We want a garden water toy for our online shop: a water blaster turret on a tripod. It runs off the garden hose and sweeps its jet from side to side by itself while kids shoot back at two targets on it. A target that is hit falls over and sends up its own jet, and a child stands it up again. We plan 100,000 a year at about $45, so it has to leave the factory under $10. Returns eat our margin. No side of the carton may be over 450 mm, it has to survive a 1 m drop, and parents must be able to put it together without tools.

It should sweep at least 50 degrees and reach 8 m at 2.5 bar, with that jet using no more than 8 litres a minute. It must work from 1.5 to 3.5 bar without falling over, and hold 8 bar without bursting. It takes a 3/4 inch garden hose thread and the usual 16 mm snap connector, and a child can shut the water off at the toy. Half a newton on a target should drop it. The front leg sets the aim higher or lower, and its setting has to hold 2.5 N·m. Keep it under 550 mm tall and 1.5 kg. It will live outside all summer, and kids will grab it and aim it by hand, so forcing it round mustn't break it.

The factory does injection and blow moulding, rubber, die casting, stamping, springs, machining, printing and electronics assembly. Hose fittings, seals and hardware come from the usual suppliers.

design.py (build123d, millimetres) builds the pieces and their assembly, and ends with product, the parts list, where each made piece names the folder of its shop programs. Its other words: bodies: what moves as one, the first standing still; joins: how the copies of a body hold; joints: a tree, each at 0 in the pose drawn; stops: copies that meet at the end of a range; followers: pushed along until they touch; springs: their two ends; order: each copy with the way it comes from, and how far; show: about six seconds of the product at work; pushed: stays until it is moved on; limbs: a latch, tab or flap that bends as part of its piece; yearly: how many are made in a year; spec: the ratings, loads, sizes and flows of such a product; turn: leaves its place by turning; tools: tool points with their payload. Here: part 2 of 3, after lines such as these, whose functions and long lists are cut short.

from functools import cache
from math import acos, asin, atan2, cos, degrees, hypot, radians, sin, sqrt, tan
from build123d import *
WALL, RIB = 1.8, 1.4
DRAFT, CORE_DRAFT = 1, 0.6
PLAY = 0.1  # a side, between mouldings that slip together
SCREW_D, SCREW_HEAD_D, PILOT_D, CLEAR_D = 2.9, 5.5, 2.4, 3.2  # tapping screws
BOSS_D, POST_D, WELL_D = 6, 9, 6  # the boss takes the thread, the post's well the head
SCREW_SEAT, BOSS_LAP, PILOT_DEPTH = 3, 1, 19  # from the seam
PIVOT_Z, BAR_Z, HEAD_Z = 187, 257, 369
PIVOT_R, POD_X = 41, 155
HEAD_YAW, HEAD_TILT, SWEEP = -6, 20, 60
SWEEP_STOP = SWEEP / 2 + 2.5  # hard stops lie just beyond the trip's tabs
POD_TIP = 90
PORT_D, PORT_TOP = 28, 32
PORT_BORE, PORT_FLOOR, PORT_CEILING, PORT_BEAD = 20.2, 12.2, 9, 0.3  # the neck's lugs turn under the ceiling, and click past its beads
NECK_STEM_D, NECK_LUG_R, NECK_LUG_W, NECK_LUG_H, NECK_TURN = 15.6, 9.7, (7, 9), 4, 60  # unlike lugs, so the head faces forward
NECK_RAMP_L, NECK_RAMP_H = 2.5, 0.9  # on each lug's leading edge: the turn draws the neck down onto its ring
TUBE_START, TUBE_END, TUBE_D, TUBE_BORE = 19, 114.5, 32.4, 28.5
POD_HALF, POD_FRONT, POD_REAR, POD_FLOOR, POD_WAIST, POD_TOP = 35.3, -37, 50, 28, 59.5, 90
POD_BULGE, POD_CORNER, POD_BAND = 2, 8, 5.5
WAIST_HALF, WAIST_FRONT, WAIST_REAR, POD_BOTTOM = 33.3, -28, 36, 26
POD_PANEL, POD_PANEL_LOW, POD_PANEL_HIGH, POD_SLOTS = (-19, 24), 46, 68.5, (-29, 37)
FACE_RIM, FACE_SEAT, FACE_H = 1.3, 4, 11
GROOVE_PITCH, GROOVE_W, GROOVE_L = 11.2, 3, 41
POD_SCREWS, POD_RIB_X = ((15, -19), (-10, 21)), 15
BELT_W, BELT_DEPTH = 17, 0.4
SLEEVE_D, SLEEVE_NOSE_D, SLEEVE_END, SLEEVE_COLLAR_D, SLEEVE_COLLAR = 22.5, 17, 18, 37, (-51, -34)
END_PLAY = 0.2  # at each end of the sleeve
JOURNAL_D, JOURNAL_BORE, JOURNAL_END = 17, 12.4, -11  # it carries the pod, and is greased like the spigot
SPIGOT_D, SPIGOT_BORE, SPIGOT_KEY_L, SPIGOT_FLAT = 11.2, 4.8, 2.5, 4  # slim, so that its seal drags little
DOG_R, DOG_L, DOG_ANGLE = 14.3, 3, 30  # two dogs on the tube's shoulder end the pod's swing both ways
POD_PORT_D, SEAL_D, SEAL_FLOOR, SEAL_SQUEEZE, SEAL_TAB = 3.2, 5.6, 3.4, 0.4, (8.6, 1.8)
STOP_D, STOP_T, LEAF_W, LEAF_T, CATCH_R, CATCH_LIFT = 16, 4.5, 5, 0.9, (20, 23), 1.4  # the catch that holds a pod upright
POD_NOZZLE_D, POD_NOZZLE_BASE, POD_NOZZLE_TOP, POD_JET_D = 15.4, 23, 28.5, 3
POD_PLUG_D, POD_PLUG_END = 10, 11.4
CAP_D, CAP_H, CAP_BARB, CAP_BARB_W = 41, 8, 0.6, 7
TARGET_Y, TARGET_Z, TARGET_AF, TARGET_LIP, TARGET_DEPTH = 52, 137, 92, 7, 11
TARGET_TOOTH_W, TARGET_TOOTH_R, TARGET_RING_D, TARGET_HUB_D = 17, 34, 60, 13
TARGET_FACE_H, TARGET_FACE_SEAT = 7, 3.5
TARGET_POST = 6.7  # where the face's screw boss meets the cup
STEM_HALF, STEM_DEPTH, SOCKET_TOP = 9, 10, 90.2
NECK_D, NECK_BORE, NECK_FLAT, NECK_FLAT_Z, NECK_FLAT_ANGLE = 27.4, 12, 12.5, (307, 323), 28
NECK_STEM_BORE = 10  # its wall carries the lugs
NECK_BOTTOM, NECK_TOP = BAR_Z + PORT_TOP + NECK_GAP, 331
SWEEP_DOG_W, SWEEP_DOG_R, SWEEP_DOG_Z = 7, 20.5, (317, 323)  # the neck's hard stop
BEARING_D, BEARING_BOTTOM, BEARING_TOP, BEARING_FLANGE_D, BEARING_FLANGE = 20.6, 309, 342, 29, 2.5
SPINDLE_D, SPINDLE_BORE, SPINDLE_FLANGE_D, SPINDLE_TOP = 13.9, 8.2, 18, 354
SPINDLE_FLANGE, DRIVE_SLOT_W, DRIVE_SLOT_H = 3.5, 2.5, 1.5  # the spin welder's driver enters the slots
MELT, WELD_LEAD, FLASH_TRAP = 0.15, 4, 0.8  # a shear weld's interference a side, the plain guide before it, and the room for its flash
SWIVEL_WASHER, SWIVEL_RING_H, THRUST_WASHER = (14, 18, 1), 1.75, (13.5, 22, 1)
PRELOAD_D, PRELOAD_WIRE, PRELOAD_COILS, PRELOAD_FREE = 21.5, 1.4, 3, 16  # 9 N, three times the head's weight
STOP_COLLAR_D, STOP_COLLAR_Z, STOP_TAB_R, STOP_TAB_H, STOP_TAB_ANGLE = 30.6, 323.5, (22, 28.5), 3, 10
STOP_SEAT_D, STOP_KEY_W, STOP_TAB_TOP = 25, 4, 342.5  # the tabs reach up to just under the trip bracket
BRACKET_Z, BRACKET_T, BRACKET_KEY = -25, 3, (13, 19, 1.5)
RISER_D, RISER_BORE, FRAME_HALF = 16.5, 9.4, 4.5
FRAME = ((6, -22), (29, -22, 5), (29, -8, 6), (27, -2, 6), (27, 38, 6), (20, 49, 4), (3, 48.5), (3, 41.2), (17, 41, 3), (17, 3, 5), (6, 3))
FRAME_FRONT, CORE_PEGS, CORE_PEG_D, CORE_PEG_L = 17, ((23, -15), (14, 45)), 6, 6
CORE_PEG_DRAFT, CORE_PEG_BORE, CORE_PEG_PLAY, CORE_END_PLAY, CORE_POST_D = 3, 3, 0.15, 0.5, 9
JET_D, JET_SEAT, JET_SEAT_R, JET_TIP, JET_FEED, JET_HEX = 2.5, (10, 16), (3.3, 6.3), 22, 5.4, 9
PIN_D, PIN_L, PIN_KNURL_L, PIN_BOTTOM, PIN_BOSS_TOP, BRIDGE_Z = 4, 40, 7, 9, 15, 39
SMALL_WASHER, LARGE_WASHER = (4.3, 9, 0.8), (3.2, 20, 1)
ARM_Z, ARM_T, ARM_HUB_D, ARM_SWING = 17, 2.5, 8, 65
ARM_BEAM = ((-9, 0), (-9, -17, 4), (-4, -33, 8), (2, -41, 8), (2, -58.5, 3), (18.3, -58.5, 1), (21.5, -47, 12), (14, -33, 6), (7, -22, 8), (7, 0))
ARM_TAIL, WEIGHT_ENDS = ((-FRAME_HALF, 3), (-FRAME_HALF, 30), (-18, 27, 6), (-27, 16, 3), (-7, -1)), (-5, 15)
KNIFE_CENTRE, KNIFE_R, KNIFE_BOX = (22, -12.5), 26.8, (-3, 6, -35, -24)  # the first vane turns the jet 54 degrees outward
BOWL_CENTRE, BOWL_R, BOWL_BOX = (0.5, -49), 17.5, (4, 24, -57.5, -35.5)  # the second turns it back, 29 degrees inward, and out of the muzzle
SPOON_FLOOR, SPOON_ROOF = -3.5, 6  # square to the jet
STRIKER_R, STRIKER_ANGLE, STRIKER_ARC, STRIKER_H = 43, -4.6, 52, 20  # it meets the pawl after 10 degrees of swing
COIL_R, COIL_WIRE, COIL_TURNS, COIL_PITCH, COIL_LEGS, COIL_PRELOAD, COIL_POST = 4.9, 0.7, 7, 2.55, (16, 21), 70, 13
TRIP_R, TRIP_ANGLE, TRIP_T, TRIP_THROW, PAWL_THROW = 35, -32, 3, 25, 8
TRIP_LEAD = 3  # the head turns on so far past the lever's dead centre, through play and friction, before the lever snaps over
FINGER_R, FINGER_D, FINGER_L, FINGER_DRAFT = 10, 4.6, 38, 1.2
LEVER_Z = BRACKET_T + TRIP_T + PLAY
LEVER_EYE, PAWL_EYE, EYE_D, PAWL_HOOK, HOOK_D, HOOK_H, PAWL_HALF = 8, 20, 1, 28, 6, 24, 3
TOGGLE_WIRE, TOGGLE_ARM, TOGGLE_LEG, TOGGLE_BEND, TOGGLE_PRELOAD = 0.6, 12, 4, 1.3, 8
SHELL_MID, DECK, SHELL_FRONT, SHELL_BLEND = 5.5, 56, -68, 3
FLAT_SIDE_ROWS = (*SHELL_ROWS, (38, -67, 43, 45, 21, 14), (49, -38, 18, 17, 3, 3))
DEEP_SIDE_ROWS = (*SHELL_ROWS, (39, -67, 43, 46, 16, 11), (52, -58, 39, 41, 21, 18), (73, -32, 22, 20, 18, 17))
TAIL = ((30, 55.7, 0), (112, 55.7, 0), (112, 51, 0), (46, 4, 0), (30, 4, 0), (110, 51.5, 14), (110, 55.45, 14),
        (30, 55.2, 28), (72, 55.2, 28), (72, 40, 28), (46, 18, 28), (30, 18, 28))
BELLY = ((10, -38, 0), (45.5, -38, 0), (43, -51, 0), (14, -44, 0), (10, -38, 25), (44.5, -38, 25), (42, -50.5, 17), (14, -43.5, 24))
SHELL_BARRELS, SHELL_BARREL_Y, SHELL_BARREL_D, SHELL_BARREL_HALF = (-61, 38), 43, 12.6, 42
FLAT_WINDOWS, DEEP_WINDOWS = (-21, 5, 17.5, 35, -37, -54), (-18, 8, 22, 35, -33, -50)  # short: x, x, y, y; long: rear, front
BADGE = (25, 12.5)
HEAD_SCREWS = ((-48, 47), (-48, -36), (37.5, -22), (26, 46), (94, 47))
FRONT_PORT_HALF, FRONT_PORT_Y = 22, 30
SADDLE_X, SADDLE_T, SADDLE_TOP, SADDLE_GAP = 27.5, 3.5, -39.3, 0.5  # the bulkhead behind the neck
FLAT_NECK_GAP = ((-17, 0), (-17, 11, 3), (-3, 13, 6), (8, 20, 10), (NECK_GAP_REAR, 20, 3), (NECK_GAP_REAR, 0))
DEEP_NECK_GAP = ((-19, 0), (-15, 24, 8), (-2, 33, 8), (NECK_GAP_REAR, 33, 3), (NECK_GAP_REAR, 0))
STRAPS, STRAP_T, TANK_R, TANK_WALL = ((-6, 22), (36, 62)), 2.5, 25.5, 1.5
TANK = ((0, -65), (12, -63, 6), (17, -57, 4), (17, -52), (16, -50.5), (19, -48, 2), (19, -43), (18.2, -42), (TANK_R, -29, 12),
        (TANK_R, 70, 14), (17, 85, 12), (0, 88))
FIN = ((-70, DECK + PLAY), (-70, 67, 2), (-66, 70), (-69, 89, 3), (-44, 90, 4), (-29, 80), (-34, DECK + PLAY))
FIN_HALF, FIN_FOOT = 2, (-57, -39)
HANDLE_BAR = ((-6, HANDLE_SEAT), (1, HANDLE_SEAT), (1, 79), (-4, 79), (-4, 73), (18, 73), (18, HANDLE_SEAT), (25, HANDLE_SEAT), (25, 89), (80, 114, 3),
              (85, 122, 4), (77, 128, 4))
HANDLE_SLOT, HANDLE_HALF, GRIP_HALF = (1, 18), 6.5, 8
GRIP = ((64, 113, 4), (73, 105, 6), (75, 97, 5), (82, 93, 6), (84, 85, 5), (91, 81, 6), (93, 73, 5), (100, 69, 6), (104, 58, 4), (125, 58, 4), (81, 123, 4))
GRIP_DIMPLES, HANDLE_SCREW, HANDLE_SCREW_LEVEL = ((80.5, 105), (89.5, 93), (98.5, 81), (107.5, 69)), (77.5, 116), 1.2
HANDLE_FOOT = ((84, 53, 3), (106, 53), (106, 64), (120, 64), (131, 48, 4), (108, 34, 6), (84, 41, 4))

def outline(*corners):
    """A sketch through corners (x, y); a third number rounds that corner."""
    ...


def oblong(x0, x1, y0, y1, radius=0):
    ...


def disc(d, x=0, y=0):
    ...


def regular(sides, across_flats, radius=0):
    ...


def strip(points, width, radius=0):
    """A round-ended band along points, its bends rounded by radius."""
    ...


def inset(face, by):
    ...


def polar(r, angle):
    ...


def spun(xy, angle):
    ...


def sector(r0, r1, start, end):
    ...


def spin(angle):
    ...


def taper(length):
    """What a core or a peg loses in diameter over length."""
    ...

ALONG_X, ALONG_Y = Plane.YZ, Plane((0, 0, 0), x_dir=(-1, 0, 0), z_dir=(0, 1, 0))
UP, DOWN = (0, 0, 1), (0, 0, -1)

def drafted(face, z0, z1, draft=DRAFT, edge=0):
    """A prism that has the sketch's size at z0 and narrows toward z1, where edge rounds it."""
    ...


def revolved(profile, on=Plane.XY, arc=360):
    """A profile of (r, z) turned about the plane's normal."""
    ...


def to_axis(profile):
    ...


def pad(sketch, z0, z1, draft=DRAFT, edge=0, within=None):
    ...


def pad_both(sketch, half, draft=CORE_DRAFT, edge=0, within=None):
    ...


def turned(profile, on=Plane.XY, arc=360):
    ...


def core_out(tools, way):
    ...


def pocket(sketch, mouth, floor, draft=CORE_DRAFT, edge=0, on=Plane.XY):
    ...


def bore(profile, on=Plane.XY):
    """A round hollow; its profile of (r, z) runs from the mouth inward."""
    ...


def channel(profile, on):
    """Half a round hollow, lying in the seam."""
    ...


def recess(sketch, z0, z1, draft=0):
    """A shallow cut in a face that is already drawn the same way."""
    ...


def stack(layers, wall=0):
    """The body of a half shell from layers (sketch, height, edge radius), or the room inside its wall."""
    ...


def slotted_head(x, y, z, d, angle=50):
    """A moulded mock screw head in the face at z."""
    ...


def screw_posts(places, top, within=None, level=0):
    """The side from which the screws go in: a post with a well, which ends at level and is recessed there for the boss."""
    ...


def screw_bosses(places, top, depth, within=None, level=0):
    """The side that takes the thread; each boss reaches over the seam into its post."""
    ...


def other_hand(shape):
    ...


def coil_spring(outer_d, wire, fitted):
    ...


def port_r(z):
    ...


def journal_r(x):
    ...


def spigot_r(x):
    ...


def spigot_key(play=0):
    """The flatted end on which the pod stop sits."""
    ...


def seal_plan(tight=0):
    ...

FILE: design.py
def make_pod_sleeve():
    """Its nozzle points along z. The tube's dogs turn in two pockets in the floor of its collar, and a cone leads its bore over the port seal."""
    start, web = SLEEVE_COLLAR
    shoulder, step = TUBE_END - POD_X + END_PLAY, JOURNAL_END + END_PLAY
    tube_r = (TUBE_D - taper(TUBE_END - TUBE_START)) / 2 + 0.3
    swing = (-DOG_ANGLE / 2, POD_TIP + DOG_ANGLE / 2)
    with BuildPart() as sleeve:
        turned(to_axis([(SLEEVE_COLLAR_D / 2 - 0.6, start), (SLEEVE_COLLAR_D / 2, start + 0.6), (SLEEVE_COLLAR_D / 2, web - 0.8), (SLEEVE_D / 2, web + 0.5),
                        (SLEEVE_D / 2, step + 0.5), (SLEEVE_NOSE_D / 2, step + 3), (SLEEVE_NOSE_D / 2, POD_RIB_X - 1.6), (SLEEVE_D / 2, POD_RIB_X - 1.2),
                        (SLEEVE_D / 2, POD_RIB_X + 1.2), (SLEEVE_NOSE_D / 2, POD_RIB_X + 1.6), (SLEEVE_NOSE_D / 2, SLEEVE_END)]), ALONG_X)
        pad(disc(POD_NOZZLE_D), 0, POD_NOZZLE_BASE)
        pocket(disc(POD_PLUG_D + taper(POD_NOZZLE_BASE - POD_PLUG_END)), POD_NOZZLE_BASE, SLEEVE_NOSE_D / 2 - 0.5)
        pocket(disc(POD_PORT_D + 0.1), SLEEVE_NOSE_D / 2, 3)
        bore([(20, start - 1), (20, start), (tube_r + 0.7, start), (tube_r + 0.17, start + 0.6), (tube_r, shoulder), (JOURNAL_D / 2 + 0.12, shoulder),
              (journal_r(step) + 0.12, step), (SPIGOT_D / 2 + 0.9, step), (spigot_r(step + 3) + PLAY, step + 3),
              (spigot_r(SLEEVE_END) + PLAY, SLEEVE_END)], ALONG_X)
        races = [sector(JOURNAL_D / 2 - 1, DOG_R + 0.4, a + swing[0], a + swing[1]) for a in (0, 180)]
        corings = [sector(JOURNAL_D / 2 + 2, DOG_R + 0.4, a + swing[1] + 15, a + swing[0] + 165) for a in (0, 180)]
        pocket(races + corings, shoulder, shoulder + DOG_L, 0, on=ALONG_X)
    return sleeve.part


def make_left_pod_sleeve():
    return other_hand(make_pod_sleeve())


def make_port_seal():
    """A rubber ring round the spigot's port, clocked by two tabs. Shut or open, the water is inside it and presses it tight: none gets into the sleeve."""
    lip_r = spigot_r(0) + PLAY + SEAL_SQUEEZE
    with BuildPart() as seal:
        pad(seal_plan(0.1), SEAL_FLOOR, SEAL_FLOOR + 1.2, 0)
        pad(disc(SEAL_D + 0.1), SEAL_FLOOR, lip_r + 1, 0, within=Plane.XZ * drafted(disc(2 * lip_r), -SEAL_D, SEAL_D, 0))
        pocket(disc(POD_PORT_D), lip_r + 1, SEAL_FLOOR, 0)
    return seal.part


def make_pod_nozzle():
    plug = (POD_PLUG_D - 0.08) / 2
    with BuildPart() as nozzle:
        turned(to_axis([(plug - 0.3, POD_PLUG_END), (plug, POD_PLUG_END + 0.3), (plug + taper(POD_NOZZLE_BASE - POD_PLUG_END) / 2, POD_NOZZLE_BASE),
                        (POD_NOZZLE_D / 2, POD_NOZZLE_BASE), (POD_NOZZLE_D / 2 - 0.08, POD_NOZZLE_TOP, 0.8)]))
        bore([(3.2, POD_PLUG_END), (3.05, POD_NOZZLE_TOP - 4), (POD_JET_D / 2, POD_NOZZLE_TOP - 2), (POD_JET_D / 2, POD_NOZZLE_TOP)])
        with Locations((0, 0, POD_NOZZLE_TOP)), PolarLocations(5.2, 8):
            Hole(0.8, 2.5)
    return nozzle.part


CATCH_TIP = POD_RIB_X + RIB / 2 + 0.4  # from the pod's middle, as is the crest of the ridge that it must pass
RIDGE_TIP = CATCH_TIP + CATCH_LIFT


def make_pod_stop():
    """Keyed on the spigot's end, it retains the sleeve. The nose of its leaf stands before a ridge in the pod's base; both have 45 degree flanks."""
    drop = SLEEVE_END + END_PLAY - CATCH_TIP
    nose = outline((0, -drop - 0.1, 0.25), (drop + 0.1, 0), (drop + 0.1, LEAF_T / 2), (-drop - 0.1, LEAF_T / 2), (-drop - 0.1, 0))
    with BuildPart() as stop:
        pad(disc(STOP_D), 0, STOP_T, CORE_DRAFT, 0.6)
        pad(oblong(-LEAF_W / 2, LEAF_W / 2, -CATCH_R[1], 0), 0, LEAF_T, 0)
        add(Plane.XZ * drafted(nose, *CATCH_R, 0))
        pocket(spigot_key(0.02), 0, SPIGOT_KEY_L, 0)
        pocket(disc(CLEAR_D), SPIGOT_KEY_L, STOP_T, 0)
    return stop.part


def cushion(by=0, side_bulge=POD_BULGE):
    """The hood's cross section (x, z), moved inward by so much: six shallow arcs with round corners."""
    half, low, high = POD_HALF - by - POD_BULGE + side_bulge, POD_FLOOR + by, POD_TOP - by
    corner, arcs = half - side_bulge, []
    for end, rim in ((high, high - POD_BULGE), (low, low + POD_BULGE)):
        lean = (side_bulge + abs(rim - POD_WAIST) * tan(radians(DRAFT))) / 4
        arcs += [Edge.make_three_point_arc((s * half, POD_WAIST), (s * (half - lean), (POD_WAIST + rim) / 2), (s * corner, rim)) for s in (1, -1)]
        arcs.append(Edge.make_three_point_arc((corner, rim), (0, end), (-corner, rim)))
    face = Face(Wire(arcs))
    face = face if face.normal_at().Z > 0 else -face
    return face.fillet_2d(POD_CORNER - by / 2, [vertex for vertex in face.vertices() if abs(vertex.Y - POD_WAIST) > 1])


def pod_hood(sunk=0):
    # Straight along its length, for the slide that cores it
    hood = Plane.XZ * drafted(cushion(sunk), 2 - POD_FRONT, -POD_REAR - 0.5, 0, POD_CORNER - 1.5)
    side_view = outline((POD_FRONT - 3, 0), (POD_REAR - 1.1, 0), (POD_REAR, POD_WAIST), (POD_REAR - 1.1, 2 * POD_WAIST), (POD_FRONT - 3, 2 * POD_WAIST))
    return hood & ALONG_X * drafted(side_view, -2 * POD_HALF, 2 * POD_HALF, 0)


def pod_ribs(screws):
    """Two ribs that ride on the sleeve, and a web from the rear screw to the rear wall."""
    x, y = screws[1]
    return [*[oblong(s * POD_RIB_X - RIB / 2, s * POD_RIB_X + RIB / 2, WAIST_FRONT + 0.9, WAIST_REAR - 0.9) for s in (1, -1)],
            oblong(x - 0.6, x + 0.6, y, WAIST_REAR - 0.9)]


def pod_saddles():
    """Half seats for the sleeve, the end cap and the nozzle."""
    channel([(SLEEVE_D / 2 + PLAY, -POD_HALF), (SLEEVE_D / 2 + PLAY, POD_HALF)], ALONG_X)
    channel([(POD_NOZZLE_D / 2 + PLAY, WAIST_FRONT - 1), (POD_NOZZLE_D / 2 + PLAY, WAIST_FRONT + 4)], ALONG_Y)


def make_pod_shell():
    waist = oblong(-WAIST_HALF, WAIST_HALF, WAIST_FRONT, WAIST_REAR, 3.5)
    y0, y1 = POD_PANEL
    socket_end = TARGET_Y + STEM_DEPTH
    with BuildPart() as shell:
        add(pod_hood())
        for s in (1, -1):
            pad(oblong(-POD_HALF - 0.3, POD_HALF + 0.3, POD_FRONT + 2, POD_REAR - POD_CORNER), POD_WAIST, POD_WAIST + s * POD_BAND / 2)
        # Sunk panels and slots in the hood and its flanks
        panels = [drafted(oblong(-40, 40, y0, y1), POD_PANEL_HIGH, POD_TOP + 4, -7),
                  *[drafted(oblong(s * 24, s * 40, y - 1, y + 1), POD_PANEL_HIGH + 7, POD_TOP + 4, -DRAFT) for s in (1, -1) for y in POD_SLOTS]]
        sunk = pod_hood(0.8)
        add([part for panel in panels for part in (panel - sunk).solids()], mode=Mode.SUBTRACT)
        flank = outline((y0 - 3, POD_FLOOR - 1), (y1 + 3, POD_FLOOR - 1), (y1 - 2, POD_PANEL_LOW, 2), (y0 + 2, POD_PANEL_LOW, 2))
        add([ALONG_X * drafted(flank, s * (WAIST_HALF - 1), s * 40, 0) for s in (1, -1)], mode=Mode.SUBTRACT)
        recess([oblong(s * (POD_HALF - 2.2), s * 40, y - 1, y + 1) for s in (1, -1) for y in POD_SLOTS], POD_FLOOR, POD_FLOOR + 13, DRAFT)
        pad(waist, 0, POD_PANEL_LOW + 1, -CORE_DRAFT)
        # Socket for the target's stem
        pad(oblong(-STEM_HALF - 2.6, STEM_HALF + 2.6, POD_REAR - 1.5, socket_end + 2.6, 1.5), POD_WAIST, SOCKET_TOP, CORE_DRAFT)
        pocket(oblong(-STEM_HALF - 0.45, STEM_HALF + 0.45, TARGET_Y - 0.45, socket_end + 0.45), SOCKET_TOP + 2, POD_WAIST)
        # The valve's room
        pocket(inset(waist, 1.5), 0, POD_FLOOR + 0.6)
        pad(pod_ribs(POD_SCREWS), 0, POD_FLOOR + 1, -CORE_DRAFT)
        pod_saddles()
        screw_bosses(POD_SCREWS, POD_FLOOR + 1, PILOT_DEPTH)
        # The hood is cored from the front
        pocket(oblong(-40, 40, POD_FLOOR - 1, POD_TOP + 4), -POD_FRONT + 3, -POD_FRONT, on=Plane.XZ)
        pocket(cushion(FACE_RIM), -POD_FRONT, -POD_FRONT - FACE_SEAT, on=Plane.XZ)
        pocket(cushion(1.85, side_bulge=1.2), -POD_FRONT - FACE_SEAT, WALL + 0.4 - POD_REAR, edge=4.5, on=Plane.XZ)
    return shell.part


def pod_tub(wall=0):
    front, rear, depth, half = WAIST_FRONT + wall, WAIST_REAR - wall, POD_BOTTOM - wall, WAIST_HALF - wall
    side_view = outline((front, 0), (rear, 0), (rear - 0.5, depth, 24 - wall), (front + 0.5, depth, 20 - wall))
    tub = ALONG_X * drafted(side_view, -half, half, 0)
    tub = tub.draft(tub.faces().filter_by(Axis.X), Plane.XY, DRAFT)
    return tub.fillet(3.5 - wall, [edge for flank in tub.faces() if abs(flank.normal_at().X) > 0.9 for edge in flank.edges() if edge.center().Z > 0.1])


def make_pod_base():
    """Drawn bottom up."""
    screws = [(-x, y) for x, y in POD_SCREWS]
    with BuildPart() as base:
        add(pod_tub())
        add((drafted(oblong(-BELT_W / 2, BELT_W / 2, -60, 60), 0, POD_BOTTOM + 1, -DRAFT) - pod_tub(BELT_DEPTH)).solids(), mode=Mode.SUBTRACT)
        core_out(pod_tub(1.5), DOWN)
        pad(pod_ribs(screws), 0, POD_BOTTOM, -CORE_DRAFT, within=pod_tub(0.8))
        # The catch's ridges: one serves the right pod, the other the left
        apex, y = RIDGE_TIP + 0.1, CATCH_LIFT + 0.22
        ridges = [outline((s * apex, y, 0.25), *[(s * POD_RIB_X, y + way * (apex - POD_RIB_X)) for way in (1, -1)]) for s in (1, -1)]
        pad(ridges, CATCH_R[0] - 1.5, POD_BOTTOM - 1, 0)
        pocket(disc(4, 0, 4), POD_BOTTOM + 1, POD_BOTTOM - 2)  # drains what the valve spills as it turns
        pod_saddles()
        screw_posts(screws, POD_BOTTOM, pod_tub(0.8))
    return base.part


def make_pod_face():
    """In the hood's cross section, with the hood's front edge at z = 0."""
    middle = (POD_FLOOR + POD_TOP) / 2
    with BuildPart() as face:
        pad(cushion(FACE_RIM + 0.05), 0, -FACE_SEAT, CORE_DRAFT)
        pad(cushion(FACE_RIM + 0.05), 0, FACE_H - 4, 5)
        with BuildSketch(Plane.XY.offset(FACE_H - 4)):
            add(cushion(FACE_RIM + 0.7))
        with BuildSketch(Plane.XY.offset(FACE_H)):
            add(cushion(FACE_RIM + 5))
        loft()
        pocket(cushion(FACE_RIM + 1.7), -FACE_SEAT, FACE_H - 2.2, DRAFT, 4)
        with BuildSketch(Plane.XY.offset(FACE_H)):
            with Locations((0, middle - 2)), GridLocations(GROOVE_PITCH, 0, 4, 1):
                SlotOverall(GROOVE_L, GROOVE_W, rotation=90)
        extrude(amount=-0.9, mode=Mode.SUBTRACT)
    return face.part


def make_end_cap():
    """Its ring goes into the pod's flank, where two barbs catch behind the wall."""
    r, catch, tip = SLEEVE_D / 2 + PLAY, -2, -5
    barb = revolved([(r - 1, CAP_H - 1), (r + CAP_BARB + 0.15, CAP_H - 1), (r + CAP_BARB, catch - 0.6), (r - 0.3, tip), (r - 1, tip)])
    with BuildPart() as cap:
        turned(to_axis([(CAP_D / 2, 0), (CAP_D / 2 - 0.1, CAP_H - 2.5, 1), (CAP_D / 2 - 2.5, CAP_H, 1)]))
        bore([(CAP_D / 2 - WALL, 0), (CAP_D / 2 - WALL - 0.1, CAP_H - 3.2), (CAP_D / 2 - 3.3, CAP_H - WALL)])
        turned([(r - 1.3, CAP_H - 1), (r + 0.06, CAP_H - 1), (r - 0.06, tip + 1), (r - 0.3, tip), (r - 1.15, tip)])
        pad(oblong(-CAP_BARB_W / 2, CAP_BARB_W / 2, -CAP_D, CAP_D), CAP_H, tip, CORE_DRAFT, within=barb)
        for s in (1, -1):
            pocket(oblong(-CAP_BARB_W / 2 - 0.5, CAP_BARB_W / 2 + 0.5, catch, 0), s * (CAP_D / 2 + 1), s * (r - 0.6), 0, on=ALONG_Y)
    return cap.part


def target_teeth(grown=0):
    tooth = outline((TARGET_TOOTH_R - grown, 0, 1.2), (TARGET_AF / 2 - 1.5, -TARGET_TOOTH_W / 2 - grown), (TARGET_AF / 2 - 1.5, TARGET_TOOTH_W / 2 + grown))
    return [spin(a) * tooth for a in range(0, 360, 90)]


def make_target_cup():
    """The rim stands TARGET_LIP in front of z = 0, and the back TARGET_DEPTH behind it."""
    rim, back = regular(8, TARGET_AF, 3), TARGET_DEPTH - 1.5
    seat, tip = SOCKET_TOP - TARGET_Z, POD_WAIST - TARGET_Z - PLAY
    prong = [(STEM_HALF, seat + 1), (STEM_HALF, tip), (STEM_HALF + 0.7, tip), (STEM_HALF + 0.7, tip - 0.6),
             (STEM_HALF - 0.8, tip - 5), (STEM_HALF - 2.2, tip - 5), (STEM_HALF - 3, seat - 14), (STEM_HALF - 5, seat + 1)]
    wedge = outline((0, 0), polar(TARGET_AF, -30), polar(TARGET_AF, 30))
    bars = [disc(TARGET_HUB_D + 1), disc(TARGET_RING_D + 3) - disc(TARGET_RING_D - 1), oblong(0, TARGET_AF, -1, 1), target_teeth(1.5)[0]]
    window = (wedge & regular(8, TARGET_AF - 8)) - bars
    with BuildPart() as cup:
        for end in (TARGET_DEPTH, -TARGET_LIP):
            pad(rim, 0, end, edge=0.8)
            pad(oblong(-19, 19, seat, seat + 2), 0, end, CORE_DRAFT)
        recess([spin(a) * oblong(TARGET_AF / 2 - 1, TARGET_AF, -10, 10) for a in range(0, 360, 45) if a != 270], TARGET_DEPTH, 0, CORE_DRAFT)
        pad([outline(*[(s * x, y) for x, y in prong]) for s in (1, -1)], 0, STEM_DEPTH, CORE_DRAFT)
        pad(oblong(1 - STEM_HALF, STEM_HALF - 1, seat - 14, seat + 1), 0, WALL, 0)
        pocket(regular(8, TARGET_AF - 4.6) - target_teeth(), -TARGET_LIP, back, DRAFT)
        pocket([inset(tooth, 1.7) & regular(8, TARGET_AF - 6.5) for tooth in target_teeth()], TARGET_DEPTH, WALL - TARGET_LIP)
        pocket([spin(a) * face for a in (0, 180) for face in window.faces()], back - 0.1, TARGET_DEPTH + 1)
        # The face rests on a spine and a ring behind its own, and is screwed to the post
        ring = disc(TARGET_RING_D + 2.6) - disc(TARGET_RING_D - 0.6)
        root = [(2, 1 - POST_D / 2), (2.7, 1 - TARGET_RING_D / 2), (3.4, -TARGET_TOOTH_R - 2)]
        spine = [oblong(-1.2, 1.2, POST_D / 2 - 0.5, TARGET_TOOTH_R + 1.5), outline(*root, *[(-x, y) for x, y in root[::-1]])]
        pad([ring, *spine], back + 0.5, TARGET_FACE_SEAT, CORE_DRAFT)
        pad(disc(POST_D + 0.6), back + 0.5, TARGET_POST, CORE_DRAFT)
        pocket(disc(WELL_D + 0.1), TARGET_DEPTH, TARGET_POST + WALL)
        pocket(disc(CLEAR_D), TARGET_POST, TARGET_POST + WALL, 0)
    return cup.part


def target_face(vented):
    """The back is at z = 0."""
    notch = outline((TARGET_TOOTH_R - 2, 0), (TARGET_AF / 2, -12.5), (TARGET_AF / 2, 12.5))
    plate = (regular(8, TARGET_AF - 7, 2) - [spin(a) * notch for a in range(0, 360, 90)]).face()
    hollows = inset(plate, 1.5) - disc(TARGET_RING_D + 3.4)
    spokes = [oblong(-TARGET_AF, TARGET_AF, -1.2, 1.2), oblong(-1.2, 1.2, -TARGET_AF, TARGET_AF), disc(TARGET_HUB_D)]
    with BuildPart() as face:
        pad(plate, 0, TARGET_FACE_H, CORE_DRAFT)
        recess(disc(TARGET_RING_D) - spokes, TARGET_FACE_H, 0, CORE_DRAFT)
        pocket(hollows, 0, TARGET_FACE_H - 1.5)
        if vented:
            pocket(inset(plate, 1.7) & oblong(-TARGET_AF, TARGET_AF, -19, 19) - disc(TARGET_RING_D + 3.8), TARGET_FACE_H - 1.6, TARGET_FACE_H + 1)
        pocket(disc(TARGET_HUB_D - 3.2) - disc(BOSS_D), 0, TARGET_FACE_H - 1.5)
        pad(disc(BOSS_D), 0, TARGET_FACE_SEAT - TARGET_POST, CORE_DRAFT)
        pocket(disc(PILOT_D), TARGET_FACE_SEAT - TARGET_POST, TARGET_FACE_H - 1.5)
    return face.part


def make_vented_target_face():
    return target_face(vented=True)


def make_target_face():
    return target_face(vented=False)


# ======== Neck and swivel

def bearing_r(z):
    return (BEARING_D - taper(NECK_TOP - z)) / 2


NECK_WAIST = [BAR_Z + z - NECK_BOTTOM for z in (PORT_CEILING - 0.03, PORT_FLOOR + 1.4)]  # from the lugs' backs to the guide
NECK_PARTING = SWEEP_DOG_Z[0] - NECK_BOTTOM


def make_neck():
    """Its shoulder, which seals on the O-ring, is at z = 0; its dog points to the rear."""
    top, seat, dog_top, low, high = (z - NECK_BOTTOM for z in (NECK_TOP, STOP_COLLAR_Z, SWEEP_DOG_Z[1], *NECK_FLAT_Z))
    lug_top, guide = NECK_WAIST
    end = lug_top - NECK_LUG_H
    with BuildPart() as neck:
        pad(disc(NECK_D), NECK_PARTING, 0, CORE_DRAFT)
        pad(disc(NECK_D), NECK_PARTING, seat, CORE_DRAFT)
        pad(disc(STOP_SEAT_D), seat, top, CORE_DRAFT, 0.4)
        pad(oblong(-STOP_KEY_W / 2, STOP_KEY_W / 2, STOP_SEAT_D / 2 - 1, NECK_D / 2 - PLAY), seat, top - 1, CORE_DRAFT)
        pad(oblong(-SWEEP_DOG_W / 2, SWEEP_DOG_W / 2, NECK_D / 2 - 2, SWEEP_DOG_R, 0.6), NECK_PARTING, dog_top, CORE_DRAFT)
        turned(to_axis([(port_r(PORT_TOP) - PLAY, 0), (port_r(PORT_FLOOR) - PLAY, guide), (port_r(PORT_FLOOR) - 0.7, guide - 0.6), (NECK_STEM_D / 2, guide - 0.7),
                        (NECK_STEM_D / 2, lug_top), (NECK_STEM_D / 2 - 0.05, end + 0.5), (NECK_STEM_D / 2 - 0.5, end)]))
        for angle, w in zip((0, 180), NECK_LUG_W):
            ramped = outline((-w / 2, end), (w, end), (w, lug_top), (NECK_RAMP_L - w / 2, lug_top), (-w / 2, lug_top - NECK_RAMP_H))
            pad(spin(angle) * (oblong(0, NECK_D, -w / 2, w / 2) & disc(2 * NECK_LUG_R)), lug_top, end + 0.5, 2,
                within=spin(angle) * (ALONG_X * drafted(ramped, 0, NECK_D, 0)))
        flat = spin(NECK_FLAT_ANGLE) * (ALONG_X * drafted(oblong(-7, 7, low, high), NECK_FLAT, NECK_D / 2 + 0.5, -10))
        for angle in (0, 180):
            core_out(spin(angle) * flat, (*polar(1, angle), 0))
        bore([(bearing_r(NECK_TOP) + 0.4, top), (bearing_r(NECK_TOP) + 0.04, top - 0.4), (bearing_r(NECK_BOTTOM + 5) + 0.04, 5),
              (NECK_BORE / 2 + taper(2.5 - guide) / 2, 2.5), (NECK_BORE / 2, guide + 2.5), (NECK_STEM_BORE / 2 + taper(guide - end) / 2, guide),
              (NECK_STEM_BORE / 2, end)])
    return neck.part


SPINDLE_SEAT = BEARING_BOTTOM - 2 * SWIVEL_WASHER[2] - SWIVEL_RING_H
SPINDLE_SHOULDER = HEAD_Z + BRACKET_Z


def spindle_r(z):
    return (SPINDLE_D - taper(z - SPINDLE_SEAT)) / 2


def make_bearing_sleeve():
    """Bonded into the neck; the underside of its flange is at z = 0, and holds the stop collar down."""
    bottom, top = BEARING_BOTTOM - NECK_TOP, BEARING_TOP - NECK_TOP
    with BuildPart() as sleeve:
        turned(to_axis([(8.4, top), (8.55, 0), (BEARING_D / 2, 0), (bearing_r(BEARING_BOTTOM), bottom + 0.5), (bearing_r(BEARING_BOTTOM) - 0.5, bottom)]))
        pad(disc(BEARING_FLANGE_D), 0, BEARING_FLANGE)
        bore([(spindle_r(BEARING_BOTTOM) + 0.5, bottom), (spindle_r(BEARING_BOTTOM) + PLAY, bottom + 0.4), (spindle_r(BEARING_TOP) + PLAY, top)])
    return sleeve.part


def make_spindle():
    """The sealing face of its flange is at z = 0; the lip on its top keeps the weld's flash out of the water."""
    top, lip_r = SPINDLE_TOP - SPINDLE_SEAT, RISER_BORE / 2 - PLAY
    tip = top + FLASH_TRAP + 1.5
    with BuildPart() as spindle:
        turned(to_axis([(SPINDLE_FLANGE_D / 2, -SPINDLE_FLANGE), (SPINDLE_FLANGE_D / 2 - 0.05, 0), (SPINDLE_D / 2, 0), (spindle_r(SPINDLE_TOP), top),
                        (lip_r, top), (lip_r - 0.1, tip)]))
        bore([(SPINDLE_BORE / 2, -SPINDLE_FLANGE), ((SPINDLE_BORE - taper(tip + SPINDLE_FLANGE)) / 2, tip)])
        slot = oblong(-SPINDLE_FLANGE_D, SPINDLE_FLANGE_D, -DRIVE_SLOT_W / 2, DRIVE_SLOT_W / 2)
        pocket([slot, spin(90) * slot], -SPINDLE_FLANGE, DRIVE_SLOT_H - SPINDLE_FLANGE)
    return spindle.part


def finger_r(z):
    return FINGER_D / 2 - (HEAD_Z + BRACKET_Z + LEVER_Z - z) * tan(radians(FINGER_DRAFT))


# Shortly before either end of the sweep a tab has pushed the trip lever in line with the pawl; beyond that the two snap over
FINGER_AT_SNAP = Vector(TRIP_R, 0) - Vector(polar(FINGER_R, PAWL_THROW))
TAB_REACH = finger_r(STOP_TAB_TOP) - taper(STOP_TAB_TOP - STOP_COLLAR_Z) / 2
TAB_OFFSET = (SWEEP + STOP_TAB_ANGLE) / 2 - TRIP_LEAD + degrees(atan2(FINGER_AT_SNAP.Y, FINGER_AT_SNAP.X) + asin(TAB_REACH / FINGER_AT_SNAP.length))


def make_stop_collar():
    """Keyed on the neck. Its two tabs meet the trip lever's finger near the root, where they don't cock the lever on its post."""
    height = NECK_TOP - PLAY - STOP_COLLAR_Z
    tabs = [(TRIP_ANGLE + s * TAB_OFFSET - STOP_TAB_ANGLE / 2, TRIP_ANGLE + s * TAB_OFFSET + STOP_TAB_ANGLE / 2) for s in (1, -1)]
    with BuildPart() as collar:
        pad(disc(STOP_COLLAR_D), 0, height, CORE_DRAFT)
        pad([strip([(0, 0), polar(STOP_TAB_R[0], (start + end) / 2)], 3.4) for start, end in tabs], 0, STOP_TAB_H, 0)
        pad([sector(*STOP_TAB_R, *tab) for tab in tabs], 0, STOP_TAB_TOP - STOP_COLLAR_Z, CORE_DRAFT)
        seat = disc(STOP_SEAT_D + 2 * PLAY + taper(height)) + oblong(-STOP_KEY_W / 2 - 0.13, STOP_KEY_W / 2 + 0.13, 0, NECK_D / 2 + 0.25)
        pocket(seat, 0, height)
    return collar.part


# ======== Impact sprinkler

JET_AXIS = Plane((0, 0, 0), x_dir=(0, 0, 1), z_dir=(*polar(1, 180 - HEAD_TILT), 0))
TRIP_POST = spin(TRIP_ANGLE) * Pos(TRIP_R, 0)
LEVER_HUB_H = TRIP_T + 1.9
TRIP_POST_TOP = BRACKET_T + TRIP_T + LEVER_HUB_H + 3 * PLAY

def make_nozzle_body():
    """x rearward, y up."""
    r, socket_top, shoulder = RISER_D / 2, SPINDLE_TOP - HEAD_Z, BRACKET_Z + BRACKET_T
    pin_top, frame = PIN_BOTTOM + PIN_L, outline(*FRAME)
    with BuildPart() as body:
        pad_both(frame, FRAME_HALF)
        for s in (1, -1):
            recess(inset(frame, WALL), s * FRAME_HALF, s * 1.2, CORE_DRAFT)
            pad([disc(CORE_POST_D, *p) for p in CORE_PEGS], 0, s * FRAME_HALF, CORE_DRAFT)
            pad([disc(CORE_PEG_D, *p) for p in CORE_PEGS], s * FRAME_HALF, s * (FRAME_HALF + CORE_PEG_L), CORE_PEG_DRAFT, 0.5)
            recess([disc(CORE_PEG_BORE, *p) for p in CORE_PEGS], s * (FRAME_HALF + CORE_PEG_L), s * 1, CORE_DRAFT)
        pad_both(oblong(*BRACKET_KEY[:2], BRACKET_Z + 0.3, shoulder + 1), BRACKET_KEY[2], 0)
        turned(to_axis([(r, BRACKET_Z), (r, shoulder), (r + 1.8, shoulder + 0.1), (r + 1.8, shoulder + 1.5), (r, shoulder + 3), (r, 6, 4),
                        (4.4, 10), (4.4, PIN_BOSS_TOP - 0.15), (PIN_D / 2, PIN_BOSS_TOP)]), ALONG_Y)
        turned(to_axis([(PIN_D / 2, BRIDGE_Z - 0.2), (5.4, BRIDGE_Z), (5.4, pin_top - 0.3), (PIN_D / 2, pin_top)]), ALONG_Y)
        turned(to_axis([(4.6, 0), (5.2, JET_SEAT[0] - 1.5), (7.6, JET_SEAT[1] - 1), (7.6, JET_SEAT[1])]), JET_AXIS)
        # The jet's seat is a cone wide enough for its core to draw straight forward
        feed_y = JET_SEAT[0] * sin(radians(HEAD_TILT))
        pocket(disc(JET_FEED, feed_y), -JET_SEAT[1], 0, on=ALONG_X)
        core_out(revolved(to_axis([(9, JET_SEAT[1] + 1), (9, JET_SEAT[1]), (JET_SEAT_R[1], JET_SEAT[1]), (JET_SEAT_R[0], JET_SEAT[0])]), JET_AXIS), (-1, 0, 0))
        bore([(PIN_D / 2 + 0.3, pin_top + 1), (PIN_D / 2 + 0.3, pin_top - 0.3), (PIN_D / 2, pin_top - 0.6), (PIN_D / 2, PIN_BOTTOM)], ALONG_Y)
        # The spindle's socket: a lead-in, a guide, the wall that melts, and a trap for the flash
        mouth, melt, floor = spindle_r(SPINDLE_SHOULDER) + PLAY, SPINDLE_SHOULDER + WELD_LEAD, socket_top + FLASH_TRAP
        bore([(r + 1, BRACKET_Z - 1), (r + 1, BRACKET_Z), (mouth + 0.3, BRACKET_Z), (mouth, BRACKET_Z + 0.3), (spindle_r(melt) + PLAY, melt - HEAD_Z),
              (spindle_r(melt) - MELT, melt - HEAD_Z + 0.4), (spindle_r(HEAD_Z + floor) - MELT, floor), (RISER_BORE / 2, floor),
              (RISER_BORE / 2 - 0.23, 6.2, 2)], ALONG_Y)
    return body.part


def make_jet():
    """Spin-welded by its hexagon; its cone is oversize, and stops short of both ends of the seat, where the flash goes."""
    (r0, r1), (floor, mouth) = JET_SEAT_R, JET_SEAT
    start, end = ((r0 + (r1 - r0) * (z - floor) / (mouth - floor) + MELT, z) for z in (floor + FLASH_TRAP, mouth - 2 * FLASH_TRAP))
    with BuildPart() as jet:
        turned(to_axis([start, end, (end[0], mouth), (7.6, mouth), (7.6, mouth + 1.5), (3.4, mouth + 1.5), (3.2, JET_TIP, 0.5)]))
        pad(regular(6, JET_HEX, 0.5), mouth, JET_TIP - 1.5, CORE_DRAFT)
        bore([(JET_FEED / 2, start[1]), (JET_FEED / 2 - 0.1, JET_TIP - 8), (JET_D / 2, JET_TIP - 2.5), (JET_D / 2, JET_TIP)])
    return jet.part


def over_jet(y, height):
    """The point (y, z) of the impact arm that lies so high over the jet's axis."""
    return y, height / cos(radians(HEAD_TILT)) - y * tan(radians(HEAD_TILT)) - ARM_Z


def roof_bend(z, height):
    """Where the level z of the impact arm meets the plane that lies so high over the jet."""
    return (over_jet(0, height)[1] - z) / tan(radians(HEAD_TILT)), z


def across_arm(*corners):
    return ALONG_X * drafted(outline(*corners), -STRIKER_R, STRIKER_R, 0)


def make_impact_arm():
    """The underside of its plate is at z = 0; shut, its tail lies on the nozzle body's frame. Its spoon is an S-shaped duct that climbs with the jet."""
    bumper = spin(-ARM_SWING) * outline((FRAME_HALF, 0), (FRAME_HALF, 24), (FRAME_HALF + 5, 24, 2), (FRAME_HALF + 7, 0))
    hub_bottom, hub_top = PIN_BOSS_TOP + SMALL_WASHER[2] - ARM_Z, BRIDGE_Z - 0.6 - ARM_Z
    tail, far = outline(*ARM_TAIL), BOWL_BOX[2] - 4
    weight = (tail - disc(30)).face()
    skirt = (STRIKER_ANGLE - STRIKER_ARC, STRIKER_ANGLE)
    fan = sector(ARM_HUB_D / 2, STRIKER_R, *skirt)
    canopy = across_arm((0, 0), roof_bend(0, SPOON_ROOF), over_jet(far, SPOON_ROOF), over_jet(far, SPOON_ROOF + WALL),
                        roof_bend(ARM_T, SPOON_ROOF + WALL), (0, ARM_T))
    below = across_arm((0, 1), roof_bend(1, SPOON_ROOF + 1), over_jet(far, SPOON_ROOF + 1), over_jet(far, SPOON_FLOOR - WALL), over_jet(0, SPOON_FLOOR - WALL))
    knife = (disc(2 * (KNIFE_R + 1.6), *KNIFE_CENTRE) - disc(2 * KNIFE_R, *KNIFE_CENTRE)) & oblong(*KNIFE_BOX)
    bowl = disc(2 * (BOWL_R + WALL), *BOWL_CENTRE) & oblong(*BOWL_BOX)
    duct = ALONG_X * drafted(outline(*[over_jet(y, h) for y, h in ((0, SPOON_FLOOR), (far, SPOON_FLOOR), (far, SPOON_ROOF), (0, SPOON_ROOF))]),
                             BOWL_CENTRE[0], BOWL_BOX[1], CORE_DRAFT)
    with BuildPart() as arm:
        pad(disc(16) + [tail, bumper, fan - inset(fan, 5)], 0, ARM_T, 0)
        pad(outline(*ARM_BEAM), 0, STRIKER_H, 0, within=canopy)
        pad(knife, 4, -STRIKER_H, CORE_DRAFT, within=below)
        pad(bowl, 14, -STRIKER_H, CORE_DRAFT, within=below)
        core_out(duct & drafted((disc(2 * BOWL_R, *BOWL_CENTRE) & oblong(-BOWL_R, BOWL_BOX[1], far, BOWL_BOX[3])).face(), -STRIKER_H, STRIKER_H, 0), (-1, 0, 0))
        pad(disc(ARM_HUB_D), 0, hub_top, CORE_DRAFT)
        pad(disc(ARM_HUB_D), 0, hub_bottom, CORE_DRAFT)
        for end in WEIGHT_ENDS:
            pad(weight - inset(weight, 3), 0, end, CORE_DRAFT)
        # The striker; its skirt keeps the pawl out until the arm is home
        pad(sector(STRIKER_R - WALL, STRIKER_R, *skirt) + spin(STRIKER_ANGLE) * oblong(STRIKER_R - 5, STRIKER_R - 1, -3, 0), 0, -STRIKER_H, CORE_DRAFT)
        pad(disc(3, -COIL_R - COIL_WIRE / 2 - 1.47, -COIL_POST), 0, ARM_T + 5, CORE_DRAFT)
        for end in (hub_top, hub_bottom):
            pocket(disc(PIN_D + 2 * PLAY + taper(abs(end - 10))), end, 10)
    return arm.part


# The spring's upper leg passes the frame's front corner, and presses on it
COIL_EXIT = degrees(atan2(FRAME_FRONT, FRAME_HALF) - asin((COIL_R + COIL_WIRE / 2) / hypot(FRAME_FRONT, FRAME_HALF)))
COIL_WOUND = 360 * COIL_TURNS + 90 - COIL_EXIT
COIL_RISE = COIL_PITCH * COIL_WOUND / 360
COIL_TIPS = (Vector(-COIL_R, -COIL_LEGS[0], 0), (spin(COIL_EXIT) * Pos(COIL_LEGS[1], COIL_R, COIL_RISE)).position)


def make_arm_spring():
    """A left-hand torsion spring of 10 N mm a radian, preloaded to 12: the swing winds it tighter."""
    r = COIL_WIRE / 2
    with BuildPart() as spring:
        pad(disc(2 * (COIL_R + r) + 0.04) - disc(2 * (COIL_R - r) - 0.04), -r - 0.02, COIL_RISE + r + 0.02, 0)
        for tip, heading, length in zip(COIL_TIPS, (90, COIL_EXIT + 180), COIL_LEGS):
            add(Solid.make_cylinder(r, length, Plane(tip, z_dir=(*polar(1, heading), 0))))
    return spring.part


PRELOAD_FITTED = SPINDLE_SHOULDER - THRUST_WASHER[2] - NECK_TOP - BEARING_FLANGE


def make_preload_spring():
    return coil_spring(PRELOAD_D, PRELOAD_WIRE, PRELOAD_FITTED)


def make_trip_bracket():
    """Keyed under the nozzle body. The ends of its window stop the trip lever, and two pegs the pawl."""
    plate = outline((-TRIP_R, -12), (-14, -11, 6), (6.5, -8, 5), (9, 0, 8), (9, 18, 3), (-9, 18, 3), (-12, 12.5, 4), (-TRIP_R, 12))
    window = outline(*[tuple((spin(s * TRIP_THROW) * Pos(-x, -s * (finger_r(SPINDLE_SHOULDER + BRACKET_T) + 0.01))).position)[:2]
                       for s, x in ((1, FINGER_R - 3.2), (1, FINGER_R + 3.6), (0, FINGER_R + 3.6), (-1, FINGER_R + 3.6), (-1, FINGER_R - 3.2))])
    y0, y1, half = BRACKET_KEY
    with BuildPart() as bracket:
        with BuildSketch():
            Circle(13)
            add([TRIP_POST * plate, oblong(-5, 5, 0, y1 + 3, 3)])
            Circle(RISER_D / 2 + PLAY, mode=Mode.SUBTRACT)
            add([TRIP_POST * window, oblong(-half - 0.05, half + 0.05, y0 - PLAY, y1 + PLAY)], mode=Mode.SUBTRACT)
        extrude(amount=BRACKET_T)
        pad(TRIP_POST * disc(BOSS_D), BRACKET_T, TRIP_POST_TOP, CORE_DRAFT)
        pad([TRIP_POST * spin(s * PAWL_THROW) * disc(3, -s * (PAWL_HALF + 1.5), 14) for s in (1, -1)], BRACKET_T, BRACKET_T + TRIP_T, 0)
        pocket(TRIP_POST * disc(PILOT_D), TRIP_POST_TOP, 0)
    return bracket.part


def make_trip_lever():
    with BuildPart() as lever:
        with BuildSketch():
            Circle(5.5)
            add([strip([(0, 0), (-FINGER_R, 0)], 6), strip([(0, 0), (0, LEVER_EYE)], 5)])
            Circle(BOSS_D / 2 + PLAY, mode=Mode.SUBTRACT)
            with Locations((0, LEVER_EYE)):
                Circle(EYE_D / 2, mode=Mode.SUBTRACT)
        extrude(amount=TRIP_T)
        pad(disc(BOSS_D + 3.4) - disc(BOSS_D + 2 * PLAY), TRIP_T, LEVER_HUB_H, 2)
        pad(disc(FINGER_D, -FINGER_R), 0, -FINGER_L, FINGER_DRAFT, 1)
    return lever.part


def make_pawl():
    """Swung inward, its hook stands in the striker's way, and the arm's blows turn the head back."""
    with BuildPart() as pawl:
        with BuildSketch():
            Circle(5.5)
            add([oblong(-PAWL_HALF, PAWL_HALF, 0, PAWL_HOOK), disc(HOOK_D + 2, 0, PAWL_HOOK)])
            Circle(BOSS_D / 2 + PLAY, mode=Mode.SUBTRACT)
        extrude(amount=TRIP_T)
        pad(disc(4, 0, PAWL_EYE), TRIP_T, 2 * TRIP_T, 0)
        pad(disc(HOOK_D + 0.6, 0, PAWL_HOOK), TRIP_T, HOOK_H, CORE_DRAFT, 0.8)
        pocket(disc(3.2, 0, PAWL_HOOK), 0, HOOK_H - 2)
        pocket(disc(EYE_D, 0, PAWL_EYE), 2 * TRIP_T, 1.5, 0)
    return pawl.part


TOGGLE_EYES = (Vector(polar(LEVER_EYE, 90 + TRIP_THROW)), Vector(polar(PAWL_EYE, 90 - PAWL_THROW)))
TOGGLE_SPAN = (TOGGLE_EYES[1] - TOGGLE_EYES[0]).length


def make_toggle_spring():
    """A wire horseshoe that pushes the lever's eye and the pawl's apart, so that both snap over centre."""
    with BuildPart() as spring:
        with BuildLine():
            FilletPolyline((0, 0, -TOGGLE_LEG), (0, 0, 0), (TOGGLE_ARM, 0, 0), radius=TOGGLE_BEND)
            ThreePointArc((TOGGLE_ARM, 0), (TOGGLE_ARM + TOGGLE_SPAN / 2, TOGGLE_SPAN / 2), (TOGGLE_ARM, TOGGLE_SPAN))
            FilletPolyline((TOGGLE_ARM, TOGGLE_SPAN, 0), (0, TOGGLE_SPAN, 0), (0, TOGGLE_SPAN, -TOGGLE_LEG), radius=TOGGLE_BEND)
        with BuildSketch(Plane.XY.offset(-TOGGLE_LEG)):
            Circle(TOGGLE_WIRE / 2)
        sweep()
    return spring.part


# ======== Head shell

def shrunk(solid, by):
    """A faceted body with every facet but the seam moved inward."""
    for face in solid.faces() if by else ():
        if face.normal_at().Z > -0.99:
            solid = solid.split(Plane(face).offset(-by), keep=Keep.BOTTOM)
    return solid.solid()


@cache
def hull(points, by=0):
    with BuildPart() as body:
        ConvexPolyhedron(points)
    return shrunk(body.solid(), by)


def shell_body(rows, by=0):
    return hull(tuple((x, SHELL_MID + s * y, z) for z, front, rear, half, nose, heel in rows for s in (1, -1)
                      for x, y in ((front, half - nose), (front + nose, half), (rear - heel, half), (rear, half - heel))), by)


def blended(body, radius):
    """A faceted half body with its edges rounded, but for those of the seam."""
    grown = shrunk(body, radius).offset_3d(None, radius, kind=Kind.ARC)
    return grown.split(Plane.XY, keep=Keep.TOP).solid()


def shell_windows(sizes):
    x0, x1, low, high, rear, front = sizes
    long = outline(*[(x, SHELL_MID + y) for x, y in ((rear, high), (front, high - 13.5), (front, 13.5 - high), (rear, -high))])
    return [long, *[oblong(x0, x1, SHELL_MID + s * low, SHELL_MID + s * high) for s in (1, -1)]]


def core_peg_places():
    return [tuple((spin(HEAD_TILT) * Pos(*p)).position)[:2] for p in CORE_PEGS]


def neck_room():
    """What the neck and its dog sweep out of a head side."""
    flank = SWEEP_DOG_W / 2 + 0.02
    swept = outline((0, 0), spun((0, -flank), 90 - SWEEP_STOP), spun((2 * SWEEP_DOG_R, -flank), 90 - SWEEP_STOP), (0, 3 * SWEEP_DOG_R))
    upright = Rot(0, 0, HEAD_TILT) * ALONG_X.location.inverse() * Pos(0, 0, -HEAD_Z)
    return [upright * drafted(disc(NECK_D + 2 * SADDLE_GAP), NECK_BOTTOM, STOP_COLLAR_Z, 0),
            upright * drafted((swept & disc(2 * SWEEP_DOG_R + 2)).face(), SWEEP_DOG_Z[0] - 0.6, STOP_COLLAR_Z, 0)]


def head_side(rows, windows, neck_gap, screw_side):
    crest = rows[-1][0]
    barrels = [(x, SHELL_MID + s * SHELL_BARREL_Y) for x in SHELL_BARRELS for s in (1, -1)]
    mid_wall = shell_body(rows, WALL / 2) + hull(TAIL, WALL / 2)
    tank_axis = Pos(0, DECK) * ALONG_X.location
    x0, x1, low, high = windows[:4]
    with BuildPart() as side:
        add([blended(shell_body(rows), SHELL_BLEND), hull(TAIL), hull(BELLY)])
        # Grooves beside the windows, rivet marks, badge and corner barrels
        marks = [oblong(x - 0.7, x + 0.7, SHELL_MID + s * (low + 3), SHELL_MID + s * (high - 3)) for x in (x0 - 7, x1 + 7) for s in (1, -1)]
        marks += [disc(2.6, x, SHELL_MID + s * y) for x, y in ((-53, 33), (31, 26)) for s in (1, -1)]
        add([part for mark in marks for part in (drafted(mark, 30, crest, 0) - shell_body(rows, 0.6)).solids()], mode=Mode.SUBTRACT)
        with BuildSketch(Plane.XY.offset(crest)):
            with Locations(((rows[-1][1] + rows[-1][2]) / 2, SHELL_MID)):
                Ellipse(*BADGE)
                Ellipse(BADGE[0] - 1.5, BADGE[1] - 1.5, mode=Mode.SUBTRACT)
        extrude(amount=0.8)
        pad([disc(SHELL_BARREL_D, *p) for p in barrels], 20, SHELL_BARREL_HALF, CORE_DRAFT, 1)
        for x, y in barrels:
            slotted_head(x, y, SHELL_BARREL_HALF, 8.6, 100)
        # Straps over the tank
        hoop = tank_axis * drafted(disc(2 * (TANK_R + PLAY + STRAP_T)), -100, 100, 0)
        pad([oblong(a, b, DECK - 1.5, DECK + 40) for a, b in STRAPS], 0, 40, within=hoop)
        core_out([shell_body(rows, WALL), hull(TAIL, WALL), hull(BELLY, WALL)], DOWN)
        pocket([disc(SHELL_BARREL_D - 2 * WALL, *p) for p in barrels], 15, SHELL_BARREL_HALF - WALL)
        arch = tank_axis * drafted((disc(2 * (TANK_R + PLAY)) + oblong(-4, 0, 0, TANK_R + PLAY)).face(), -100, 100, 0)
        core_out([drafted(oblong(a - 1, b + 1, DECK - 0.7, DECK + 40), 0, 40, CORE_DRAFT) & arch for a, b in STRAPS], DOWN)  # the deck ties their roots
        # Openings at the seam: jet, neck, drain, fin and handle
        pocket(oblong(SHELL_FRONT - 1, SHELL_FRONT + 4, SHELL_MID - FRONT_PORT_Y, SHELL_MID + FRONT_PORT_Y), 0, FRONT_PORT_HALF)
        core_out(Plane.XZ * drafted(outline(*neck_gap), 37, 55, 0), DOWN)
        pocket([oblong(-53, -50, -48, -42), oblong(38, 41, -53, -46)], 0, 6)
        pocket(oblong(FIN_FOOT[0] - PLAY, FIN_FOOT[1] + PLAY, DECK - 3, DECK + 1), 0, FIN_HALF + PLAY, 0)
        pocket([handle_slot(), inset(outline(*HANDLE_FOOT), -0.15)], 0, HANDLE_HALF + PLAY)
        pocket(shell_windows(windows), crest + 1, 34, 0)
        # A bulkhead lies close behind the neck. It props the head when a hand leans on the grip, and its edge is the sweep's hard stop
        pad(oblong(SADDLE_X + 0.5, SADDLE_X + SADDLE_T, -52, SADDLE_TOP), 0, crest, -CORE_DRAFT, within=mid_wall + hull(BELLY, WALL / 2))
        core_out(neck_room(), DOWN)
        # Posts that hang on the sprinkler's pegs, and the screws
        pad([disc(CORE_POST_D, *p) for p in core_peg_places()], FRAME_HALF + CORE_END_PLAY, crest, -CORE_DRAFT, within=mid_wall)
        low_peg, high_peg = core_peg_places()
        webs = [strip([low_peg, (60, low_peg[1])], 1.2), strip([high_peg, (high_peg[0], DECK + 4)], 1.2)]  # they carry a hand's load on the handle
        pad(webs, FRAME_HALF + 1, crest, -CORE_DRAFT, within=mid_wall)
        sockets = [disc(CORE_PEG_D + 2 * CORE_PEG_PLAY, *p) for p in core_peg_places()]
        core_out([drafted(socket, FRAME_HALF, crest, CORE_DRAFT) & shell_body(rows, WALL + 0.2) for socket in sockets], DOWN)
        if screw_side:
            screw_posts(HEAD_SCREWS, 56, mid_wall)
        else:
            screw_bosses(HEAD_SCREWS, crest, 16, mid_wall)
    return side.part


def make_deep_head_side():
    """The side into which the impact arm swings."""
    return head_side(DEEP_SIDE_ROWS, DEEP_WINDOWS, DEEP_NECK_GAP, screw_side=True)


def make_flat_head_side():
    return other_hand(head_side(FLAT_SIDE_ROWS, FLAT_WINDOWS, FLAT_NECK_GAP, screw_side=False))


def side_insert(rows, windows):
    _, x1, _, high, rear, front = windows
    plate = outline(*[(x, SHELL_MID + y) for x, y in ((x1 + 2, high + 1.2), (rear - 1, high + 1.2), (front - 1.5, high - 13), (front - 1.5, 13 - high),
                                                      (rear - 1, -high - 1.2), (x1 + 2, -high - 1.2))])
    crest = rows[-1][0]
    with BuildPart() as insert:
        pad(plate, 25, crest, 0, within=shell_body(rows, WALL + 0.05))
        pad([inset(window, 0.15) for window in shell_windows(windows)], 25, crest, 0, within=shell_body(rows, 0.9))
        core_out(shell_body(rows, WALL + 1.25), DOWN)
    return insert.part


def make_deep_side_insert():
    return side_insert(DEEP_SIDE_ROWS, DEEP_WINDOWS)


def make_flat_side_insert():
    return other_hand(side_insert(FLAT_SIDE_ROWS, FLAT_WINDOWS))


def handle_slot():
    return oblong(HANDLE_SLOT[0] - PLAY, HANDLE_SLOT[1] + PLAY, DECK + TANK_R - 6, DECK + TANK_R + 4)


def tank_half():
    axis = Plane((0, DECK, 0), x_dir=(0, 1, 0), z_dir=(1, 0, 0))
    band = (STRAPS[0][1] + 0.3, STRAPS[1][0] - 0.3)
    inside = [(0, TANK[0][1] + TANK_WALL), (11.3, -61.6, 5), (15, -56.5, 4), (14.6, -50), (17, -46), (16.7, -41.5), (TANK_R - TANK_WALL, -28.5, 11),
              (TANK_R - TANK_WALL, 69.6, 12.5), (16, 83.6, 10.5), (0, TANK[-1][1] - TANK_WALL)]
    with BuildPart() as half:
        turned(TANK, axis, 100)
        turned([(TANK_R - 1, band[0]), (TANK_R, band[0]), (TANK_R + 0.6, band[0] + 0.6), (TANK_R + 0.6, band[1] - 0.6),
                (TANK_R, band[1]), (TANK_R - 1, band[1])], axis, 100)
        core_out(revolved(inside, axis, 110), DOWN)
        pocket(oblong(-80, 100, DECK - 16, DECK + 0.05 + taper(TANK_R + 3) / 2), TANK_R + 3, 0)
        pocket(inset(outline(*FIN), -PLAY), 0, FIN_HALF + 0.05, 0)
        pocket(handle_slot(), 0, HANDLE_HALF + PLAY)
    return half.part


def make_tank_half_deep_side():
    return tank_half()


def make_tank_half_flat_side():
    return other_hand(tank_half())


def make_sight_fin():
    x0, x1 = FIN_FOOT
    under = DECK - WALL - 0.15
    with BuildPart() as fin:
        pad_both(outline(*FIN), FIN_HALF, 0, 0.6)
        pad_both(oblong(x0, x1, under - 1, DECK + 2) + oblong(x0 - 3, x1 + 3, under - 2.2, under), FIN_HALF, 0)
        pad_both(oblong(FIN[0][0] - 0.5, FIN[0][0] + 3, DECK + 0.3, FIN[1][1] + 2, 1.2), 4, edge=0.8)
        for s in (1, -1):  # cored out where the tank hides it
            recess(outline((-60, DECK + 3), (-58, DECK + 11), (-38, DECK + 15), (-38, DECK + 3)), s * FIN_HALF, s * 0.8)
    return fin.part


def handle_half(screw_side):
    layers = [(outline(*HANDLE_BAR), HANDLE_HALF, 0), (outline(*GRIP), GRIP_HALF, 3), (outline(*HANDLE_FOOT), HANDLE_HALF, 0)]
    anchor, anchor_d = HEAD_SCREWS[-1], BOSS_D if screw_side else POST_D
    with BuildPart() as half:
        add(stack(layers))
        with Locations([(*p, GRIP_HALF + 11.2) for p in GRIP_DIMPLES]):
            Sphere(12, mode=Mode.SUBTRACT)
        core_out(stack(layers, WALL), DOWN)
        pad(disc(anchor_d + 3.4, *anchor), 0, HANDLE_HALF - 1, -CORE_DRAFT)
        pocket(disc(anchor_d + 0.3, *anchor), HANDLE_HALF + 1, 0)
        if screw_side:
            screw_posts([HANDLE_SCREW], GRIP_HALF - 1, stack(layers, WALL / 2), HANDLE_SCREW_LEVEL)
        else:
            screw_bosses([HANDLE_SCREW], GRIP_HALF - 1, GRIP_HALF - WALL, stack(layers, WALL / 2), HANDLE_SCREW_LEVEL)
    return half.part


def make_handle_boss_half():
    return handle_half(screw_side=False)


def make_handle_screw_half():
    return other_hand(handle_half(screw_side=True))
